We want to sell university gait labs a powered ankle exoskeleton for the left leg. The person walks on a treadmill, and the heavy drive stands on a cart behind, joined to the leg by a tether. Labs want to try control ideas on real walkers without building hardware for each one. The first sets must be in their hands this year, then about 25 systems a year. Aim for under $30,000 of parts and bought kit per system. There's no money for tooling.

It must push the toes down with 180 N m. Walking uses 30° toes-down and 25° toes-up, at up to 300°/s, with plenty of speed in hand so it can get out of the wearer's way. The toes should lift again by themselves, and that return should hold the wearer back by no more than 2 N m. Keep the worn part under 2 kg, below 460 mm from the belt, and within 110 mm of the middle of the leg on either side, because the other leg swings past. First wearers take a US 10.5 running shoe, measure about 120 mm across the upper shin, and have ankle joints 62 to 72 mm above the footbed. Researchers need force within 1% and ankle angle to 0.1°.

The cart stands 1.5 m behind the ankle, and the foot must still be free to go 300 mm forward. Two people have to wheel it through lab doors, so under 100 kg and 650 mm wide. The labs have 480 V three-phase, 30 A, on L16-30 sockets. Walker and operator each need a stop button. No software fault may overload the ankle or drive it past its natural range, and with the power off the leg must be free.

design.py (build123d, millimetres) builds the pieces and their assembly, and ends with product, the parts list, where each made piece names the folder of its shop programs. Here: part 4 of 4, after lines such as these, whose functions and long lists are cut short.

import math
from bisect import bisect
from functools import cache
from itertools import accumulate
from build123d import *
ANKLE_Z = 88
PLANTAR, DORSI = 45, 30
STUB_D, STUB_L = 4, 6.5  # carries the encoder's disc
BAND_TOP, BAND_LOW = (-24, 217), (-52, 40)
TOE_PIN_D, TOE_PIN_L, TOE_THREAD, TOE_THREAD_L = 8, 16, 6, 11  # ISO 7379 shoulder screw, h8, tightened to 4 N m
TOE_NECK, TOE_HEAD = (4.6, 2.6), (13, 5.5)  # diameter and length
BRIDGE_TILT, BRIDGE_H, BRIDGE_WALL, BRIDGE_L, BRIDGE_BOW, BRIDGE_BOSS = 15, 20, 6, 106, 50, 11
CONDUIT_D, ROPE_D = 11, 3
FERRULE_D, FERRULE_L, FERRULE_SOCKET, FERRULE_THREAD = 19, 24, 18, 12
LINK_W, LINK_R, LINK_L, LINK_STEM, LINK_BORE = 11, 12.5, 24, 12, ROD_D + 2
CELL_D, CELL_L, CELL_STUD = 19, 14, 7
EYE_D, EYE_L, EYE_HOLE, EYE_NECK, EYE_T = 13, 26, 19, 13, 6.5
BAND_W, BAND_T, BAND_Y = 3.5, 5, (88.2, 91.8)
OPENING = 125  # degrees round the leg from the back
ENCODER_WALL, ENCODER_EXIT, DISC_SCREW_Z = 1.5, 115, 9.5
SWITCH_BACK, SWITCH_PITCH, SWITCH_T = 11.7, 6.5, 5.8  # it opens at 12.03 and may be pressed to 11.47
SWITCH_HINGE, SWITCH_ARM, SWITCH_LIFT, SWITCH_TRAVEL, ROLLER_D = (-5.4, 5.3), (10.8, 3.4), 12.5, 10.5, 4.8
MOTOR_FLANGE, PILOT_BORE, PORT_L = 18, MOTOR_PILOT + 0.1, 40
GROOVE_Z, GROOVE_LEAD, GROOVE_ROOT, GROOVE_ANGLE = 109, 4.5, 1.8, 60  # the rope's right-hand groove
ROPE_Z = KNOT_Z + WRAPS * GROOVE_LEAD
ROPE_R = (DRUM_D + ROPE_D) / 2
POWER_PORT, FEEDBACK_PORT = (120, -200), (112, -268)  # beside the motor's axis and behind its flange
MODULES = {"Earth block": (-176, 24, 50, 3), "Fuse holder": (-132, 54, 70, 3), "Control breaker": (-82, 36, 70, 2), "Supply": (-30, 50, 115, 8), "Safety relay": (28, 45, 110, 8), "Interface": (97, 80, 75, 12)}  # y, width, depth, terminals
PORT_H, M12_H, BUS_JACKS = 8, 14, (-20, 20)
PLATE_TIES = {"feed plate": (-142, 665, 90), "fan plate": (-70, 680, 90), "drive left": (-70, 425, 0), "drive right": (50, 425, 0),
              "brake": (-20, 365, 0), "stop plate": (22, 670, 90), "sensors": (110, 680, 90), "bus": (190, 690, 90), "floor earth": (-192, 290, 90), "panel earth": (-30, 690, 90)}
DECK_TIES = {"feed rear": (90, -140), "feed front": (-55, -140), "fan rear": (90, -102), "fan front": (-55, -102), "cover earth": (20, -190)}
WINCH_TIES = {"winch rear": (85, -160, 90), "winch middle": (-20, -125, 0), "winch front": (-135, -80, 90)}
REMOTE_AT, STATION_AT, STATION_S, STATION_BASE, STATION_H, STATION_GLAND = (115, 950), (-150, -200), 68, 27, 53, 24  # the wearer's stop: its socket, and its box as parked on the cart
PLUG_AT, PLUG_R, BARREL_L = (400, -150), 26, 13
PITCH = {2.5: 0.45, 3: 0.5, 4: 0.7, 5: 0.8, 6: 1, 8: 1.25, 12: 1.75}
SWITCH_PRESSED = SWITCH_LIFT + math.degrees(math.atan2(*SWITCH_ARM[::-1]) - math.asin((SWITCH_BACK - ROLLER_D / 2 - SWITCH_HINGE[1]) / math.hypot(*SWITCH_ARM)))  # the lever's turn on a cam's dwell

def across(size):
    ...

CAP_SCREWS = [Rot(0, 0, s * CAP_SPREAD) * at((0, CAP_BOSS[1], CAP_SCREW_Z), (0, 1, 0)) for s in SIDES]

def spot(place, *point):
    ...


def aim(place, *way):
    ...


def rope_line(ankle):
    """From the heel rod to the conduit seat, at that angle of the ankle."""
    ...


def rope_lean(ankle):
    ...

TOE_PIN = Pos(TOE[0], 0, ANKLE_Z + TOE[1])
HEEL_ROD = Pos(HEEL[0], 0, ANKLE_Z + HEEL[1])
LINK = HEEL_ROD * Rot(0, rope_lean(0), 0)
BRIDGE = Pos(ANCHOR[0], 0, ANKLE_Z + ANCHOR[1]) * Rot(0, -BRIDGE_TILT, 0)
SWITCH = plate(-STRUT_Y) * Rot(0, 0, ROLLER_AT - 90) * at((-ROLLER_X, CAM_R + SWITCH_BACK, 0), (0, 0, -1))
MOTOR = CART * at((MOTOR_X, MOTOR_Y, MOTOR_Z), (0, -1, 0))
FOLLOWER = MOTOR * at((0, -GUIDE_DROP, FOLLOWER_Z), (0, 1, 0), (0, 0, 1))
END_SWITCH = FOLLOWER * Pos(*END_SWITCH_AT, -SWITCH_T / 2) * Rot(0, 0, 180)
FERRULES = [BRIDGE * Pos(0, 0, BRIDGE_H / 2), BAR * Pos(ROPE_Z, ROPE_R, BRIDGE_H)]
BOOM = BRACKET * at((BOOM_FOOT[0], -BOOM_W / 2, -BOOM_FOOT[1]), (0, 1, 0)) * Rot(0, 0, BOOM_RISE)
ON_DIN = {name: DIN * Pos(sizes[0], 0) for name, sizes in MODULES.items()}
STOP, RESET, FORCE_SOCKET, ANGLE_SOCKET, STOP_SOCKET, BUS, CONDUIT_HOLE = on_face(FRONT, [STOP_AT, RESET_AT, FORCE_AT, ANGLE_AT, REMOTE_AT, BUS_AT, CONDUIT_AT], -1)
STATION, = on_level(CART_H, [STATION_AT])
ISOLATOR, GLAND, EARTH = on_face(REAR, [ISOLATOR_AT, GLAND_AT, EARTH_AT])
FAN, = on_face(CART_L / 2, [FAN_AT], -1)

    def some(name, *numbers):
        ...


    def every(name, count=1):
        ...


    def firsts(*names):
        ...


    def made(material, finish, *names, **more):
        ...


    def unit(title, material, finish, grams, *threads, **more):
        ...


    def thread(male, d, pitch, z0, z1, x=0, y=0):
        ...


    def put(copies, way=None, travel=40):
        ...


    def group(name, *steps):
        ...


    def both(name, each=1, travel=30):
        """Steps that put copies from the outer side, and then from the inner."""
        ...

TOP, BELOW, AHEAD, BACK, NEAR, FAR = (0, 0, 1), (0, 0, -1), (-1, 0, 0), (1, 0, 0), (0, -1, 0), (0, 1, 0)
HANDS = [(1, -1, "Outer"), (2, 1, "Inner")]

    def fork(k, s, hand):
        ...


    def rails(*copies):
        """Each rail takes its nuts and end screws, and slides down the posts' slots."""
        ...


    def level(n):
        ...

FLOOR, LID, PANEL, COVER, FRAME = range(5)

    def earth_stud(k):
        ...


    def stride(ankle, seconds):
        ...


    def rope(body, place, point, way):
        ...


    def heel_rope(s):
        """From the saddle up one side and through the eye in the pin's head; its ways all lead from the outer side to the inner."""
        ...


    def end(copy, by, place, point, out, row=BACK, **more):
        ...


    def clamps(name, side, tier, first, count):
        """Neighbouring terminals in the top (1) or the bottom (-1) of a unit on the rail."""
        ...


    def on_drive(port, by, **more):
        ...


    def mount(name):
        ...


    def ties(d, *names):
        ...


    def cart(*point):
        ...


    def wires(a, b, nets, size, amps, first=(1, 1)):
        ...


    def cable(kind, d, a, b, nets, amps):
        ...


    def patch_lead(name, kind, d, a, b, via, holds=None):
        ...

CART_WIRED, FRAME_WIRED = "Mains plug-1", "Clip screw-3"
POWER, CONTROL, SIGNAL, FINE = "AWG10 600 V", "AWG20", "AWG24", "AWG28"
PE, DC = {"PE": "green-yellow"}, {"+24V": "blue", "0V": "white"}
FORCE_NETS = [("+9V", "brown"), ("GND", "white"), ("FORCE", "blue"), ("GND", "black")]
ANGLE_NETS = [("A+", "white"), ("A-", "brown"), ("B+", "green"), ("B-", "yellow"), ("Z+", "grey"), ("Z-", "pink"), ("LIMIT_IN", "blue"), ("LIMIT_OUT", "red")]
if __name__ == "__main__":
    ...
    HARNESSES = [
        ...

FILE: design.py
        {"name": "Sensor inputs", "after": CART_WIRED,
         "ends": {"force": end("Force socket", "lead", FORCE_SOCKET, (0, 0, -15), BELOW, pitch=2), "angle": end("Angle socket", "lead", ANGLE_SOCKET, (0, 0, -15), BELOW, pitch=2),
                  "inputs": clamps("Interface", 1, 0, 2, 10), "relay": clamps("Safety relay", 1, 0, 6, 2)},
         "holds": ties(5, "sensors"),
         "runs": [{"via": ["force", 145, "sensors"], "cover": "twisted"}, {"via": ["angle", 160, "sensors"], "cover": "twisted"}, ["sensors", 95, "inputs"], ["sensors", 120, "relay"]],
         "wires": wires("force", "inputs", dict(FORCE_NETS[:2]), SIGNAL, 0.25) + wires("force", "inputs", dict(FORCE_NETS[2:]), SIGNAL, 0.01, (3, 3))
                  + wires("angle", "inputs", dict(ANGLE_NETS[:6]), SIGNAL, 0.03, (1, 5)) + wires("angle", "relay", dict(ANGLE_NETS[6:]), SIGNAL, 0.02, (7, 1))},
        {"name": "Motor power", "after": CART_WIRED,
         "ends": {"motor": end("Servo motor", "M40 4", MOTOR, (POWER_PORT[0], -PORT_L, POWER_PORT[1]), NEAR), "drive": on_drive("motor", "ferrule", pitch=10)},
         "runs": [["motor", 365, "drive"]], "cables": [cable("4x6 screened orange servo cable 600 V", 14, "motor", "drive", {"U": "brown", "V": "black", "W": "grey", **PE}.items(), 24)]},
        patch_lead("Motor feedback", "green screened encoder cable", 7, end("Servo motor", "M23 12", MOTOR, (FEEDBACK_PORT[0], -PORT_L, FEEDBACK_PORT[1]), NEAR), on_drive("feedback", "D-sub 15"), [520, cart(150, 180, 380)]),
        patch_lead("Bus in", "Cat6", 5.5, end("Bus socket", "RJ45", BUS, (0, 0, -40), BELOW), end("Interface", "RJ45", ON_DIN["Interface"], (BUS_JACKS[1], 0, MODULES["Interface"][2]), TOP, keyed="marked IN"),
                   [240, cart(-125, 200, 850), "bus", 280, cart(-130, 180, 600), cart(-50, 150, 560)], ties(5.5, "bus")),
        patch_lead("Bus to drive", "Cat6", 5.5, end("Interface", "RJ45", ON_DIN["Interface"], (BUS_JACKS[0], 0, MODULES["Interface"][2]), TOP, keyed="marked OUT"), on_drive("bus", "RJ45"),
                   [435, cart(20, 70, 480), cart(115, 85, 320)]),
    ]

    SHOE, CASTER = "running shoe, left, US 10.5, sole cut for toe plate and heel saddle", "levelling caster, 42 mm wheel, M8 stem, 50 kg"
    SERVO, ANKLE_BEARING = "AC servo motor 480 V, 188 flange, 52.3 N m, 125 N m peak, 2420 rpm, with multi-turn absolute safety encoder", "flanged ball bearing F608-2RS, 8 x 22 x 7"
    ENCODER, LIMIT = "optical kit encoder, 5000 counts a turn and index, 4 mm bore, 5 V", "ultra-small snap switch 13 x 6, roller lever, changeover, 1 A 30 V, solder lugs"
    WEARER_STOP, P_CLIP = "emergency stop station 68 x 68, 40 mm head, 2 NC, with gland", "P-clip 10 mm, band 12 wide, rubber-lined steel, M5"
    E_STOP, MAIN_SWITCH, AXIAL_FAN = "emergency stop button 22 mm, 40 mm mushroom, latching, 2 NC", "load isolator switch 3-pole 32 A 690 V, 22 mm centre fixing", "axial fan 120 x 120 x 25, 24 V 4 W"
    FOOT_FRAME = [*firsts("Outer heel lever", "Inner heel lever", "Outer forefoot strut", "Inner forefoot strut", "Heel rod", "Ankle pin", "Inner ankle pin", "Encoder disc", "Disc set screw"),
                  *every("Forefoot screw", 6), *every("Forefoot dowel", 4), *every("Shim", 4), *[c for name in ("Toe bush", "Heel washer", "Heel screw", "Rod sleeve", "Pin washer", "Pin nut") for c in every(name, 2)],
                  *every("Ankle bearing inner ring", 4), *some("Band post", 3, 4), *every("Horn screw", 2), "Lead clip-2", "Clip screw-3"]
    SHANK = [*firsts("Outer shank strut", "Inner shank strut", "Conduit bridge", "Ferrule", "Shell tab", "Cuff strap", "Strap tab", "Shin pad", "Calf pad", "Encoder", "Encoder cover", "Limit switch", "Box base", "Sensor board",
                     "Box cover", "Amplifier cover", "Cell grommet", "Strut grommet"), *some("Lead clip", 1, 3),
             *[c for name in ("Fork cheek", "Hard stop", "Band post", "Post screw", "Blue band", "Green band", "Shin shell", "Cuff plate", "Conduit screw", "Encoder screw", "Switch screw", "Switch washer", "Switch nut",
                              "Thrust dowel", "Board screw", "Lead grommet", "Clip screw") for c in every(name, 2)],
             *[c for name in ("Ankle bearing outer ring", "Stop screw", "Stop dowel", "Bridge screw", "Bridge dowel", "Cuff spacer", "Cuff screw", "Cover screw") for c in every(name, 4)]]
    RATIO = round((math.hypot(*rope_line(-DORSI)) - math.hypot(*rope_line(PLANTAR))) / ROPE_R / math.radians(PLANTAR + DORSI), 1)
    EYE_Z = LINK_L + CELL_L + EYE_HOLE
    CONDUIT = [rope("shank", FERRULES[0], (0, 0, FERRULE_L - FERRULE_SOCKET), TOP), rope("shank", FERRULES[0], (0, 0, FERRULE_L), TOP), ["shank", [84, 14, 376], [0, 0.5, 0.85]], ["shank", [140, 68, 406], [0.85, 0.5, -0.05]],
               ["ground", [610, 192, 256], [1, 0.15, -0.03]], ["ground", [930, 240, 380], [0.7, 0.1, 0.7]], ["ground", [1128, 268, 740], [0.45, 0, 0.9]], ["ground", spot(CONDUIT_HOLE, 0, 0, 130), BACK],
               rope("ground", FERRULES[1], (0, 0, FERRULE_L - FERRULE_SOCKET), BELOW)]

    product = {
        "name": "Tethered ankle exoskeleton",
        "yearly": 25,
        "pieces": {
            **made("aluminium 7075-T6", "black anodised", "Outer shank strut", "Inner shank strut", "Outer forefoot strut", "Inner forefoot strut", "Fork cheek", "Hard stop", "Toe plate"),
            **made("aluminium 7075-T6", "anodised aluminium", "Outer heel lever", "Inner heel lever", "Heel rod", "Band post", "Rope eye", "Heel saddle", "Insole plate", "Cuff plate"),
            **made("aluminium 7075-T6", "black anodised", "Conduit bridge", threads=[thread(False, FERRULE_THREAD, 1, *across(BRIDGE_H))]),
            **made("aluminium 7075-T6", "anodised aluminium", "Ferrule", threads=[thread(True, FERRULE_THREAD, 1, -2, -BRIDGE_H)]),
            **made("aluminium 7075-T6", "red anodised", "Load link"),
            **made("alloy steel 42CrMo4", "blackened steel", "Ankle pin", "Inner ankle pin"),
            **made("steel C45", "blackened steel", "Spindle"),
            **made("rubber", "black rubber", "Toe tread"),
            **made("fabric", "#303032 fabric", "Shin shell", "Shell tab"),
            **made("PA12", "black plastic", "Box base", "Box cover", "Shroud cap"),
            **made("acetal (POM)", "white plastic", "Drum follower"),
            **made("PA12", "light grey plastic", "Encoder cover", "Rod sleeve"),
            **made("fabric", "#1c1d24 fabric", "Cuff strap", "Strap tab"),
            **made("foam", "black foam", "Shin pad", "Calf pad"),
            **made("FR4", "green", "Sensor board"),
            **made("aluminium 6061-T6", "aluminium", "Amplifier cover", "Deck", "Motor plate", "Bearing plate", "Bearing housing", "Base bar"),
            **made("aluminium 6061-T6", "aluminium", "Anchor bar", threads=[thread(False, FERRULE_THREAD, 1, 0, BRIDGE_H, ROPE_Z, ROPE_R)]),
            **made("aluminium 6063-T6", "anodised aluminium", "Post", "Side rail", "Cross rail", "Divider", "Boom", "Boom bracket", "Switch bracket"),
            **made("PP V0", "black plastic", "Side panel", "Upper panel", "Front panel", "Name panel"),
            **made("aluminium 5052-H32", "black paint", "Floor sheet", "Top sheet", "Control panel", "Mains panel", "Rear cover"),
            **made("aluminium 5052-H32", "aluminium", "Mounting plate", "Tether hook"),
            **made("PC", "clear", "Guard"),
            "Shoe upper": unit(SHOE, "fabric", "#38383b fabric", 85),
            "Shoe midsole": unit(SHOE, "foam", "white plastic", 125),
            "Shoe outsole": unit(SHOE, "rubber", "black rubber", 45),
            "Blue band": unit("latex elastic band, 150 mm loop of strip 28 wide and 0.2 thick, blue", "rubber", "#78aadc plastic", 1.6),
            "Green band": unit("latex elastic band, 150 mm loop of strip 28 wide and 0.2 thick, green", "rubber", "#9dbd92 plastic", 1.6),
            "Toe pin": unit("shoulder screw 8 x 16, M6, ISO 7379, 12.9", "alloy steel 12.9", "blackened steel", 13.5, thread(True, TOE_THREAD, PITCH[TOE_THREAD], -TOE_NECK[1], -TOE_THREAD_L)),
            "Toe bush": unit("flanged plain bush 8 x 10 x 7.5, flange 15, plastic", "filled pa6 with solid lubricant", "dark grey plastic", 0.45),
            "Link bush": unit("flanged plain bush 16 x 18 x 12, flange 24, plastic", "filled pa6 with solid lubricant", "dark grey plastic", 1.2),
            "Shim": unit("shim ring 8 x 12 x 0.5, stainless", "stainless steel 304", "stainless steel", 0.24),
            "Heel washer": unit("thick washer DIN 7349 M4, 4.3 x 12 x 1.6, stainless", "stainless steel 304", "stainless steel", 1.2),
            "Ankle bearing outer ring": unit(ANKLE_BEARING, "bearing steel 100Cr6", "steel", 9.4),
            "Ankle bearing inner ring": unit(ANKLE_BEARING, "bearing steel 100Cr6", "steel", 3.6),
            "Load cell": unit("in-line load cell 2.2 kN, 350 ohm, 2 mV/V, M6 studs, with lead", "stainless steel", "stainless steel", 19, thread(True, 6, 1, 0, -CELL_STUD), thread(True, 6, 1, CELL_L, CELL_L + CELL_STUD)),
            "Encoder": unit(ENCODER, "pbt", "black plastic", 7),
            "Encoder disc": unit(ENCODER, "aluminium", "aluminium", 1.5, {**thread(False, 3, 0.5, 0, 0), "from": [STUB_D / 2, 0, DISC_SCREW_Z], "to": [5.5, 0, DISC_SCREW_Z]}),
            "Limit switch": unit(LIMIT, "pbt", "black plastic", 0.5),
            "Switch lever": unit(LIMIT, "stainless steel 301", "stainless steel", 0.2),
            "Lead grommet": unit("strain relief grommet for a 5 mm cable, 8 mm hole, 3 mm wall", "rubber", "grey rubber", 0.4),
            "Cell grommet": unit("strain relief grommet for a 3 mm cable, 6 mm hole, 3 mm wall", "rubber", "black rubber", 0.3),
            "Strut grommet": unit("rubber grommet 6 x 3, 4 mm wall", "rubber", "black rubber", 0.3),
            "Conduit grommet": unit("rubber grommet 15 x 12, 2 mm panel", "rubber", "black rubber", 0.8),
            "Tie mount": unit("self-adhesive cable tie mount 19 x 19", "pa66", "white plastic", 0.9),
            "Tether clamp": unit(P_CLIP, "zinc steel", "zinc steel", 5.4),
            "Clamp liner": unit(P_CLIP, "rubber", "black rubber", 1.1, flexible=True),
            "Lead clip": unit("nylon P-clip 3 mm, 7 wide, M3, black", "pa6", "black plastic", 0.3, flexible=True),
            **{name: {"bought": size} for size, names in {
                "ISO7380 M3x6": ["Clip screw"], "ISO7380 M3x8": ["Board screw"], "ISO7380 M3x20": ["Cover screw"], "ISO7380 M4x8": ["Gear screw"],
                "ISO7380 M4x12": ["Forefoot screw", "Heel screw", "Horn screw"], "ISO7380 M4x35": ["Fan screw"], "ISO7380 M4x10": ["Post screw", "Cuff screw", "Switch bracket screw"], "ISO7380 M5x10": ["Bridge screw"],
                "ISO7380 M5x12": ["Panel screw", "Guard screw", "Clamp screw"], "ISO7380 M3x10": ["Shroud screw"], "ISO7089 M5": ["Clamp washer"], "ISO2338 6x60": ["Guide rod"],
                "ISO7380 M5x25": ["Earth stud"], "ISO7380 M6x40": ["Boom bolt"], "ISO7380 M8x16": ["Top screw"], "ISO7380 M8x18": ["Bracket screw"], "ISO7380 M8x20": ["Rail screw"], "ISO4762 M2x12": ["Switch screw"],
                "ISO4762 M2.5x20": ["Encoder screw"], "ISO4762 M8x20": ["Deck screw"], "ISO4762 M8x25": ["Foot screw", "Base screw"], "ISO4762 M8x35": ["Bar screw"], "ISO4762 M12x35": ["Motor screw"],
                "ISO4026 M3x3": ["Disc set screw"], "ISO4026 M4x4": ["Conduit screw"], "ISO4026 M8x10": ["Hub set screw"], "ISO4026 M5x30": ["Frame earth stud"], "ISO7380 M5x16": ["Sheet earth stud"],
                "ISO4032 M2": ["Switch nut"], "ISO7089 M2": ["Switch washer"], "CLINCH M4": ["Clinch nut"], "ISO7089 M6": ["Pin washer", "Housing washer"], "ISO4035 M6": ["Pin nut"], "ISO4762 M6x25": ["Housing screw"],
                "ISO2338 6x20": ["Deck dowel"], "ISO4032 M4": ["Fan nut"], "ISO4032 M5": ["Earth nut", "Clamp nut"], "ISO4032 M6": ["Boom nut"], "ISO7380 M6x35": ["Hook bolt"], "ISO10642 M4x14": ["Toe screw"],
                "BEARING 6004": ["Spindle bearing inner ring", "Spindle bearing outer ring"]}.items() for name in names},
            **{f"{name} dowel": unit(f"hardened dowel pin ISO 8734 {size}", "bearing steel 100Cr6", "steel", grams)
               for name, size, grams in (("Stop", "3 x 18", 1), ("Bridge", "4 x 10", 1), ("Forefoot", "4 x 12", 1.2), ("Thrust", "4 x 12", 1.2))},
            "Stop screw": {"bought": "ISO7380 M4x18", "finish": "zinc steel"},
            "Cuff spacer": unit("aluminium spacer 4.3 x 8 x 1.5", "aluminium", "aluminium", 0.15),
            "Panel slot nut": unit("T-slot nut for profile, slot 8, M5, steel", "mild steel", "zinc steel", 14.3, thread(False, 5, 0.8, 1.2, -6.4)),
            "Frame slot nut": unit("T-slot nut for profile, slot 8, M8, steel", "mild steel", "zinc steel", 12.6, thread(False, 8, 1.25, 1.2, -6.4)),
            "Caster plate": unit(CASTER, "mild steel", "black paint", 120, thread(True, 8, 1.25, 0, 14)),
            "Caster": unit(CASTER, "aluminium A380", "#e9e6dc paint", 150),
            "Caster foot": unit(CASTER, "pa6", "black rubber", 40),
            "Caster thumbwheel": unit(CASTER, "pa6", "red plastic", 15),
            "Caster wheel": unit(CASTER, "pa6", "black plastic", 35),
            "End cap": unit("end cap for profile 25 x 25, with ribbed pin", "pa6", "black plastic", 3),
            "Servo motor": unit(SERVO, "aluminium and steel", "black paint", 32550),
            "Motor shaft": unit(SERVO, "steel C45", "steel", 1050),
            "Key": unit("shaft key 10 x 8 x 50, supplied with the motor", "steel C45", "bright steel", 30),
            "Rope wraps": unit("liquid-crystal-polymer rope 3 mm, 9 kN", "cord", "#d8c690 fabric", 6),
            "Top-hat rail": unit("DIN rail 35 x 7.5, 360 long", "mild steel", "zinc steel", 120),
            "Earth block": unit("earth terminal block 6 mm2, 12 clamps, bonds to its DIN rail", "pa66", "#9bb82e plastic", 80),
            "Fuse holder": unit("DIN fuse holder 3-pole with 30 A 600 V class CC fuses, twin terminals", "pa66", "light grey plastic", 190),
            "Control breaker": unit("DIN circuit breaker 2-pole 2 A 480 V", "pa66", "white plastic", 240),
            "Supply": unit("DIN power supply, 200-500 V AC in, 24 V 5 A 120 W out, current-limited", "aluminium", "aluminium", 650),
            "Safety relay": unit("DIN safety relay 24 V, two channels, four inputs, monitored reset, instant and delayed contacts", "pa66", "yellow plastic", 300),
            "Interface": unit("DIN EtherCAT signal interface 24 V: 16-bit analogue in, RS-422 counter with index, 9 V sensor supply, watchdog and threshold contact", "pc", "light grey plastic", 280),
            "Servo drive": unit("EtherCAT servo drive 480 V 3-phase, 24 A, 48 A peak, quick-stop input, two-channel safe torque off, safe speed and position monitor, with fan", "aluminium", "dark grey paint", 5300),
            "Braking resistor": unit("aluminium-clad braking resistor 23 ohm 300 W with thermal fuse", "aluminium", "aluminium", 650),
            "Stop button": unit(E_STOP, "pa6", "yellow plastic", 14, thread(True, 22, 1.5, -BARREL_L, -0.5)),
            "Stop head": unit(E_STOP, "pa6", "red plastic", 14),
            "Stop contacts": unit(E_STOP, "pa6", "grey plastic", 28),
            "Wearer stop base": unit(WEARER_STOP, "abs", "grey plastic", 80),
            "Wearer stop lid": unit(WEARER_STOP, "abs", "yellow plastic", 54),
            "Wearer stop head": unit(WEARER_STOP, "pa6", "red plastic", 14),
            "Stop socket": unit("panel socket M12 B, 4 pins, 60 V 4 A", "brass, nickel plated", "nickel", 20, thread(True, 16, 1.5, -15, 0)),
            "Reset button": unit("piezo push button 22 mm, 1 NO, 24 V", "aluminium", "blue plastic", 30, thread(True, 22, 1.5, -BARREL_L, -0.5)),
            "Bus socket": unit("RJ45 panel coupler 22 mm, screened", "pa6", "black plastic", 25, thread(True, 22, 1.5, -BARREL_L, -0.5)),
            "Isolator": unit(MAIN_SWITCH, "pa6", "yellow plastic", 25, thread(True, 22, 1.5, -BARREL_L, -0.5)),
            "Isolator knob": unit(MAIN_SWITCH, "pa6", "red plastic", 16),
            "Isolator contacts": unit(MAIN_SWITCH, "pa6", "grey plastic", 150),
            "Ring nut": unit("panel ring nut M22x1.5", "pa6", "grey plastic", 3, thread(False, 22, 1.5, 0, 6)),
            "Force socket": unit("panel socket M12 A, 4 pins, 60 V 4 A", "brass, nickel plated", "nickel", 20, thread(True, 16, 1.5, -15, 0)),
            "Angle socket": unit("panel socket M12 A, 8 pins, 30 V 2 A", "brass, nickel plated", "nickel", 20, thread(True, 16, 1.5, -15, 0)),
            "Socket nut": unit("panel nut M16x1.5", "brass, nickel plated", "nickel", 2.8, thread(False, 16, 1.5, 0, 3)),
            "Gland": unit("cable gland M25 x 1.5, nylon, tightened on a 16 mm cord", "pa6", "black plastic", 18, thread(True, 25, 1.5, -10, 0)),
            "Gland nut": unit("gland locknut M25x1.5", "pa6", "black plastic", 3, thread(False, 25, 1.5, 0, 6)),
            "Fan": unit(AXIAL_FAN, "pbt", "black plastic", 100),
            "Fan rotor": unit(AXIAL_FAN, "pbt", "dark grey plastic", 70),
            "Finger guard": unit("plastic finger guard 120 x 120", "pa6", "black plastic", 27),
            "Earth washer": unit("serrated lock washer DIN 6798 A M5", "spring steel", "zinc steel", 0.4),
            "Contact washer": unit("toothed contact washer M5, 5.1 x 16 x 1.4", "spring steel", "zinc steel", 2),
            "Mains plug": unit("locking mains plug NEMA L16-30P, 480 V 3-phase 30 A", "pa6", "black plastic", 190),
        },
        "bodies": {
            "ground": [],
            "foot frame": FOOT_FRAME,
            "shank": SHANK,
            "load link": firsts("Load link", "Link bush", "Load cell", "Rope eye"),
            "spindle": [*firsts("Motor shaft", "Key", "Spindle", "Rope wraps", "Spindle bearing inner ring"), *every("Hub set screw", 2)],
            "drum follower": ["Drum follower-1"], "end switch lever": ["Switch lever-2"],
            "switch lever": ["Switch lever-1"], "stop head": ["Stop head-1"], "wearer stop head": ["Wearer stop head-1"], "isolator knob": ["Isolator knob-1"], "fan rotor": ["Fan rotor-1"],
        },
        "joins": [
            ["Shoe upper-1", "Shoe midsole-1", "glue"], ["Shoe outsole-1", "Shoe midsole-1", "glue"],
            ["Toe tread-1", "Toe plate-1", "glue"], ["Toe plate-1", "Shoe midsole-1", "glue"], ["Heel saddle-1", "Shoe midsole-1", "glue"], ["Link bush-1", "Load link-1", "press"],
            *[join for k, _, hand in HANDS for join in (
                [f"Toe bush-{k}", f"{hand} forefoot strut-1", "press"], [f"Ankle bearing outer ring-{k}", f"{hand} shank strut-1", "press"], [f"Ankle bearing outer ring-{k + 2}", f"Fork cheek-{k}", "press"],
                [f"Thrust dowel-{k}", f"{hand} shank strut-1", "press"],
                *[[f"{dowel} dowel-{n}", into, "press"] for n in (2 * k - 1, 2 * k) for dowel, into in (("Stop", f"{hand} shank strut-1"), ("Forefoot", f"{hand} heel lever-1"), ("Bridge", "Conduit bridge-1"))])],
            *[[copy, "Mounting plate-1", "press"] for copy in every("Clinch nut", 8)],
            *[[pad, cloth, "glue"] for k, pad in enumerate(firsts("Calf pad", "Shin pad"), 1) for cloth in ("Cuff strap-1", f"Shin shell-{k}")], ["Shin shell-2", "Shin shell-1", "sew"],
            ["Strap tab-1", "Cuff strap-1", "sew"], ["Shell tab-1", "Shin shell-1", "sew"],  # each is sewn on at one side of the opening, and closes on the other by hook and loop
            *[[copy, "Motor plate-1", "press"] for copy in some("Deck dowel", 1, 2)], *[[copy, "Bearing plate-1", "press"] for copy in some("Deck dowel", 3, 4)],
            ["Spindle bearing inner ring-1", "Spindle-1", "press"], ["Key-1", "Motor shaft-1", "press"], ["Guide rod-1", "Bearing plate-1", "press"],
            ["Rope wraps-1", "Spindle-1", "linked"], ["End cap-1", "Boom-1", "press"], ["Wearer stop base-1", "Top sheet-1", "rests"],
            # each panel stands loose in the slot of the rail under it, with its other edges in slots too
            *[[panel, rail, "rests"] for panel, rail in zip([*every("Side panel", 2), *every("Upper panel", 2), *firsts("Front panel", "Name panel")], [*every("Side rail", 4), *firsts("Cross rail", "Divider")])],
            *[[f"{name}-1", "Top-hat rail-1", "snap"] for name in MODULES],
            *[[f"Tie mount-{k}", base, "glue"] for k, base in enumerate(["Mounting plate-1"] * len(PLATE_TIES) + ["Deck-1"] * len(DECK_TIES) + ["Control panel-1", "Mains panel-1", "Cross rail-4", "Control panel-1"]
                                                                     + ["Deck-1"] * len(WINCH_TIES), 1)],
        ],

        "joints": [
            {"name": "toe", "type": "hinge", "on": "ground", "moves": "foot frame", "at": spot(TOE_PIN, 0, 0, 0), "axis": NEAR, "range": [-11.5, 5], "slack": True},  # a free pivot: the heel rope, as tied, ends its rise, and the wearer's leg its fall
            {"name": "ankle", "type": "hinge", "on": "foot frame", "moves": "shank", "at": [0, 0, ANKLE_Z], "axis": FAR, "range": [-DORSI, PLANTAR]},
            {"name": "load link", "type": "hinge", "on": "foot frame", "moves": "load link", "at": spot(HEEL_ROD, 0, 0, 0), "axis": FAR,
             "range": [round(rope_lean(a) - rope_lean(0)) for a in (-DORSI, PLANTAR)], "holds_by": "load"},  # it swings freely; the range is what the taut rope gives it
            {"name": "spindle", "type": "hinge", "on": "ground", "moves": "spindle", "at": spot(MOTOR, 0, 0, 0), "axis": FAR},
            {"name": "limit switch", "type": "hinge", "on": "shank", "moves": "switch lever", "at": spot(SWITCH, *SWITCH_HINGE, SWITCH_T / 2), "axis": aim(SWITCH, *BELOW), "range": [0, SWITCH_TRAVEL]},
            {"name": "drum follower", "type": "slide", "on": "ground", "moves": "drum follower", "at": spot(FOLLOWER, 0, 0, 0), "axis": NEAR},
            {"name": "end switch", "type": "hinge", "on": "ground", "moves": "end switch lever", "at": spot(END_SWITCH, *SWITCH_HINGE, SWITCH_T / 2), "axis": BELOW,
             "range": [round(turn - SWITCH_PRESSED, 1) for turn in (0, SWITCH_TRAVEL)]},
            {"name": "wearer stop", "type": "slide", "on": "ground", "moves": "wearer stop head", "at": spot(STATION, 0, 0, STATION_H + 10), "axis": BELOW, "range": [0, 5]},
            {"name": "stop button", "type": "slide", "on": "ground", "moves": "stop head", "at": spot(STOP, 0, 0, 10), "axis": BACK, "range": [0, 5]},
            {"name": "isolator", "type": "hinge", "on": "ground", "moves": "isolator knob", "at": spot(ISOLATOR, 0, 0, 0), "axis": BACK, "range": [0, 90]},
            {"name": "fan", "type": "hinge", "on": "ground", "moves": "fan rotor", "at": spot(FAN, 0, 0, 10), "axis": BACK},
        ],
        "stops": [{"joint": "ankle", "at": end, "between": ["Outer heel lever-1", "Hard stop-1"]} for end in (-DORSI, PLANTAR)],
        "couples": [{"follows": "spindle", "drive": "ankle", "ratio": RATIO, "cable": True},  # the spindle pulls and the bands return; the mean of a ratio that runs from 6.3 to 8.2
                    {"follows": "drum follower", "drive": "spindle", "ratio": GROOVE_LEAD / 360, "between": ["Drum follower-1", "Spindle-1"]}],
        "followers": [{"joint": "limit switch", "between": ["Switch lever-1", "Outer heel lever-1"], "toward": -1}, {"joint": "end switch", "between": ["Switch lever-2", "Drum follower-1"], "toward": -1}],
        # Force. The rope's arm is 120 mm at full toes-up, 147 upright and 155 at most, so 180 N m takes 1.49, 1.22 and 1.16 kN at the heel. The limits, in their order, all act at the heel:
        # the controller asks for 1.5 kN at most (the peak of 220 N m, upright); the interface opens the safety relay at 1.65 kN on the load cell; the breakaway cord parts at 1.8 to 2 kN.
        # At 2 kN the frame stays under two thirds of its yield stress, and the shank struts reach 260 MPa with the lever on the toes-down stop.
        # Friction. The rope turns through 305 degrees in the conduit's PTFE liner, which passes 59% of the pull at a coefficient of 0.1 (worn) and 77% at 0.05 (new).
        # The drive's current limit, 50 N m or 2.63 kN at the drum, leaves 1.55 kN at the heel through a worn liner. It guards rope and conduit, not the wearer.
        # That limit is set for the pulling sense only. The other sense, which brakes the wind-in and cannot load the rope, keeps the motor's peak torque.
        # Travel. Braking with 125 N m on 0.013 kg m2, 4 ms late, takes 83 mm of rope from the unloaded 4.83 m/s. So the drive's safe monitor, on the motor's own encoder, lowers the allowed speed
        # from 105 mm before the toes-down stop to 0.75 m/s (300 degrees a second) at 25 mm, where the powered stroke ends; the wearer moves the last 10 degrees alone.
        # The winch's end switch opens at 20 mm, whether the cord is whole or not: the relay's 20 ms and the braking then take 17 mm. The ankle's switch follows at 15 mm.
        "drives": [{"joint": "ankle", "by": ["Servo motor-1", "Motor shaft-1"], "rated": 180, "peak": 220, "speed": round(2420 * 6 / RATIO, -2), "brake": False}],
        "springs": [{"copy": f"{colour} band-{k}", "from": ["foot frame", [BAND_LOW[0], s * (y + BAND_W / 2), ANKLE_Z + BAND_LOW[1]]], "to": ["shank", [BAND_TOP[0], s * (y + BAND_W / 2), ANKLE_Z + BAND_TOP[1]]]}
                    for colour, y in zip(("Blue", "Green"), BAND_Y) for k, s, _ in HANDS],
        # 480 V 3-phase, 30 A: mains cord, isolator, 30 A fuses, servo drive (24 A, 48 A peak); 2 A breaker, 24 V supply. Earth: stud, earth block, drive, motor, supply, frame and each sheet.
        # 24 V, 5 A, from the supply: safety relay 0.1 A, interface 0.4 A, the drive's logic 1.5 A, fan 0.2 A (Fan lead).
        # 9 V, 0.25 A, from the interface: sensor board (Signal tether). 5 V, from the board's regulator: load cell 14 mA, encoder 72 mA, line driver with its three 120 ohm lines 107 mA, 155 at most.
        # Servo motor: the drive, by Motor power; its encoder by Motor feedback. It has no holding brake, so that the wearer can draw the rope out once the torque is off.
        # Load cell: J3 and the bridge amplifier, by Load cell lead. Ankle encoder, whose index is set at the upright: J4 and the line driver, by Ankle sensors. Both reach the interface by Signal tether and Sensor inputs.
        # Stop button (Stop circuit), the wearer's stop in series with it on both channels (Wearer stop lead), the ankle's limit switch (J5), the winch's (Winch end switch)
        # and the interface's contact, on lost signals or too much force, each open the safety relay.
        # Its instant contact has the drive brake the spindle into the braking resistor; 0.15 s later its delayed contacts take both Safe torque off inputs (stop category 1).
        "cables": [
            {"d": CONDUIT_D, "finish": "white plastic", "through": CONDUIT},
            {"d": ROPE_D, "finish": "#d8c690 plastic", "through": [  # the drive rope, from the heel through the conduit to its wraps on the drum
                rope("load link", LINK, (0, 0.5, EYE_Z + 14), TOP), rope("shank", FERRULES[0], (0, 0, -BRIDGE_H), TOP), *CONDUIT,
                rope("ground", MOTOR, (-ROPE_R, ROPE_R, ROPE_Z), BACK), rope("spindle", MOTOR, (0, ROPE_R, ROPE_Z), BACK)]},
            {"d": 2, "finish": "#c8324a plastic", "through": [rope("load link", LINK, (0, 0.5, EYE_Z + 14), (0, -1, -0.2)), rope("load link", LINK, (0, -6, EYE_Z), FAR), rope("load link", LINK, (0, 7, EYE_Z), FAR),
                                                         rope("load link", LINK, (0, 0.5, EYE_Z + 14), (0, -1, 0.2))]},  # the breakaway cord: a spliced loop, pull-tested by the lot and renewed for each session
            # The heel rope runs through the saddle, and each end through the closed eye of a pin, where it stays when slack. It is tied to the length that brings the pins level with the wearer's ankle, 59 to 75 mm above the footbed.
            {"d": ROPE_D, "finish": "#d9d7d0 plastic", "through": heel_rope(-1)[::-1] + heel_rope(1)},
        ],
        "harnesses": HARNESSES,
        # The worn frame's screws and studs in metal, the nuts of the pins and of the tether's clamp, and all set screws go in with medium threadlocker. Each limit switch is set on its cam.
        # The drive rope is changed from above, with top sheet, guard and shroud cap off; the spindle is turned by hand, and the follower keeps its place in the groove.
        "order": [
            put("Floor sheet-1"), *earth_stud(FLOOR), put(every("Post", 4), TOP), put(every("Base bar", 2), BELOW), put(every("Base screw", 4), BELOW),
            *[put([f"{name}-{k}" for name in ("Caster plate", "Caster", "Caster foot", "Caster thumbwheel", "Caster wheel")], BELOW) for k in range(1, 5)],
            put(every("Panel slot nut", 12) + every("Frame slot nut", 2), TOP, 900),
            *level(0), put([*every("Side panel", 2), "Front panel-1"], TOP, 1000), *rails("Divider-1"), put("Name panel-1", TOP, 600), *level(1), put(mount("feed rail"), AHEAD), *earth_stud(FRAME),
            group("switchgear", put("Mounting plate-1"), put(every("Clinch nut", 8), AHEAD), put(firsts("Top-hat rail", "Servo drive", "Braking resistor"), BACK), put(every("Gear screw", 8), BACK), put([*firsts(*MODULES), *map(mount, PLATE_TIES)], BACK)),
            {"put": ["@switchgear"], "path": [[20, 0, 0], [0, 0, 1000]]}, {"put": some("Panel screw", 13, 14), "path": [[300, 0, 0], [0, 0, 1000]]},
            {"put": some("Panel screw", 15, 16), "path": [[300, 0, 0], [0, 0, 400]]},
            group("drum", put("Spindle-1"), put(firsts("Spindle bearing outer ring", "Spindle bearing inner ring"), NEAR)),
            group("deck", put("Deck-1"), put([*map(mount, DECK_TIES)], BELOW), put([*map(mount, WINCH_TIES)], TOP)),
            group("end switch", put("Switch bracket-1"), put(["Limit switch-2", "Switch lever-2"], TOP), put(some("Switch screw", 3, 4), TOP), put(some("Switch washer", 3, 4), BELOW), put(some("Switch nut", 3, 4), BELOW)),
            group("inboard", put("Motor plate-1"), put(some("Deck dowel", 1, 2), BELOW)),
            group("outboard", put("Bearing plate-1"), put(some("Deck dowel", 3, 4), BELOW), put("@end switch", FAR), put(every("Switch bracket screw", 2), FAR)),
            group("winch", put(firsts("Servo motor", "Motor shaft")), put("Key-1", BACK), put("@inboard", NEAR, 100), put(every("Motor screw", 4), FAR, 50), put("@drum", NEAR, 90),
                  put(every("Hub set screw", 2), TOP), {"put": ["Rope wraps-1"], "in_place": "wound"}, put("@outboard", NEAR, 60), put("Drum follower-1", BELOW), put("Guide rod-1", NEAR, 80),
                  put("@deck", BELOW), put(every("Foot screw", 8), BELOW),
                  put("Anchor bar-1", AHEAD), put(every("Bar screw", 4), AHEAD), put("Bearing housing-1", NEAR, 80), put(every("Housing washer", 4), NEAR), put(every("Housing screw", 4), NEAR),
                  put("Shroud cap-1", TOP, 120), *[put(f"Shroud screw-{k}", aim(MOTOR * p, *TOP)) for k, p in enumerate(CAP_SCREWS, 1)],
                  put("Ferrule-2", AHEAD), put(some("Conduit screw", 3, 4), TOP), put("Guard-1", TOP), put(every("Guard screw", 4), TOP)),
            put("@winch", TOP, 350), put(every("Deck screw", 4), TOP), put(every("Upper panel", 2), TOP, 350), *level(2),
            group("controls", put("Control panel-1"), put(firsts("Stop button", "Stop head"), AHEAD), put(firsts("Reset button", "Bus socket", "Force socket", "Angle socket", "Stop socket", "Conduit grommet"), AHEAD, 50),
                  put(every("Ring nut", 3) + every("Socket nut", 3), BACK, 50), put(["Stop contacts-1", mount("stop panel"), mount("top earth")], BACK), *earth_stud(PANEL),
                  put(firsts("Tether clamp", "Clamp liner"), AHEAD), put("Clamp washer-1", AHEAD), put("Clamp screw-1", AHEAD), put("Clamp nut-1", BACK)),
            put("@controls", AHEAD, 60), put(every("Panel screw", 4), AHEAD),
            group("mains", put("Mains panel-1"), put(firsts("Isolator", "Isolator knob"), BACK), put(firsts("Gland", "Earth stud"), BACK), put(["Ring nut-4", "Gland nut-1"], AHEAD),
                  *[put(f"Earth {name}-{k}", AHEAD) for k in (1, 2, 3) for name in ("washer", "nut")], put(["Isolator contacts-1", mount("fan panel")], AHEAD),
                  put(every("Fan screw", 4), BACK), put(firsts("Fan", "Fan rotor"), AHEAD), put("Finger guard-1", AHEAD), put(every("Fan nut", 4), AHEAD)),
            put("@mains", BACK, 70), put(some("Panel screw", 5, 6, 7, 8), BACK), put("Mains plug-1", TOP),
            group("rear", put("Rear cover-1"), *earth_stud(COVER)), put("@rear", BACK), put(some("Panel screw", 9, 10, 11, 12), BACK),
            group("top", put("Top sheet-1"), *earth_stud(LID)), put("@top", TOP), put(every("Top screw", 4), TOP), put(firsts("Wearer stop base", "Wearer stop lid", "Wearer stop head"), TOP),
            put("Boom bracket-1", AHEAD), put(every("Bracket screw", 2), AHEAD), put("Boom-1", NEAR), put(every("Boom bolt", 2), NEAR, 50), put(every("Boom nut", 2), FAR, 12), put("End cap-1", aim(BOOM, *BACK)),
            put("Tether hook-1", NEAR), put(every("Hook bolt", 2), NEAR), put(some("Boom nut", 3, 4), FAR),
            *[step for hand in HANDS for step in fork(*hand)],
            group("cuff", put("Cuff strap-1"), put("Strap tab-1", AHEAD), put(firsts("Shin pad", "Calf pad"), TOP, 60), *[put(half, TOP, 220) for half in every("Shin shell", 2)],
                  put("Shell tab-1", aim(Rot(0, 0, OPENING), *BACK)), put(every("Cuff plate", 2), TOP, 60), *both("Cuff spacer", 2)),
            group("shank", put("Conduit bridge-1"), put("Ferrule-1", aim(BRIDGE, *TOP)), put(every("Conduit screw", 2), FAR), *both("Bridge dowel", 2), put("@fork 1", NEAR), put("@fork 2", FAR), *both("Bridge screw", 2),
                  put("@cuff", TOP, 220), *both("Cuff screw", 2)),
            group("link", put("Load link-1"), put("Link bush-1", NEAR), put("Load cell-1", aim(LINK, *TOP)), put("Rope eye-1", aim(LINK, *TOP))),
            group("base", put("Box base-1"), put("Lead grommet-1", TOP, 15), put(["Lead grommet-2", "Cell grommet-1"], BELOW, 15)),
            group("frame", put("Heel rod-1"), put("@link", NEAR, 90), *both("Rod sleeve", travel=80), put("Outer heel lever-1", NEAR), put("Inner heel lever-1", FAR), *both("Heel washer"), *both("Heel screw"),
                  put("@shank", TOP, 60), put(every("Shim", 4), BELOW), put("Ankle pin-1", FAR), put("Inner ankle pin-1", NEAR), *both("Pin washer"), *both("Pin nut"),
                  *both("Forefoot dowel", 2), put("@forefoot 1", NEAR), put("@forefoot 2", FAR), *both("Forefoot screw", 3)),
            group("shoe", put(firsts("Shoe midsole", "Shoe upper", "Shoe outsole")), put("Heel saddle-1", FAR, 100), {"put": ["Insole plate-1"], "path": [[0, 0, 10], [170, 0, 22], [0, 0, 120]]},
                  put("Toe plate-1", BELOW), put(every("Toe screw", 4), BELOW), put("Toe tread-1", BELOW)),
            put("@shoe", TOP), put("@frame", TOP, 160), *both("Toe pin"),
            put("Encoder disc-1", NEAR), put("Disc set screw-1", BACK, 15), put("Encoder-1", NEAR), put("@base", NEAR), put("Sensor board-1", NEAR), put(every("Board screw", 2), NEAR),
            put(every("Lead clip", 3), NEAR), put(every("Clip screw", 3), NEAR),
            put(firsts("Encoder cover", "Box cover"), NEAR), put("Amplifier cover-1", NEAR), put(every("Encoder screw", 2) + every("Cover screw", 4), NEAR),
            {"put": every("Blue band", 2), "in_place": "opened"}, {"put": every("Green band", 2), "in_place": "opened"},
        ],
        "show": [stride(10, 0.5), stride(-15, 1), stride(22, 0.6), stride(0, 0.5), stride(-DORSI, 1.2), stride(PLANTAR - 10, 1.2), stride(0, 1)],
        "spec": {"grams": 83700, "volts": 480, "loads": [{"joint": "ankle", "newton_metres": 180}]},  # 82.3 kg of cart and 1.4 kg worn
    }
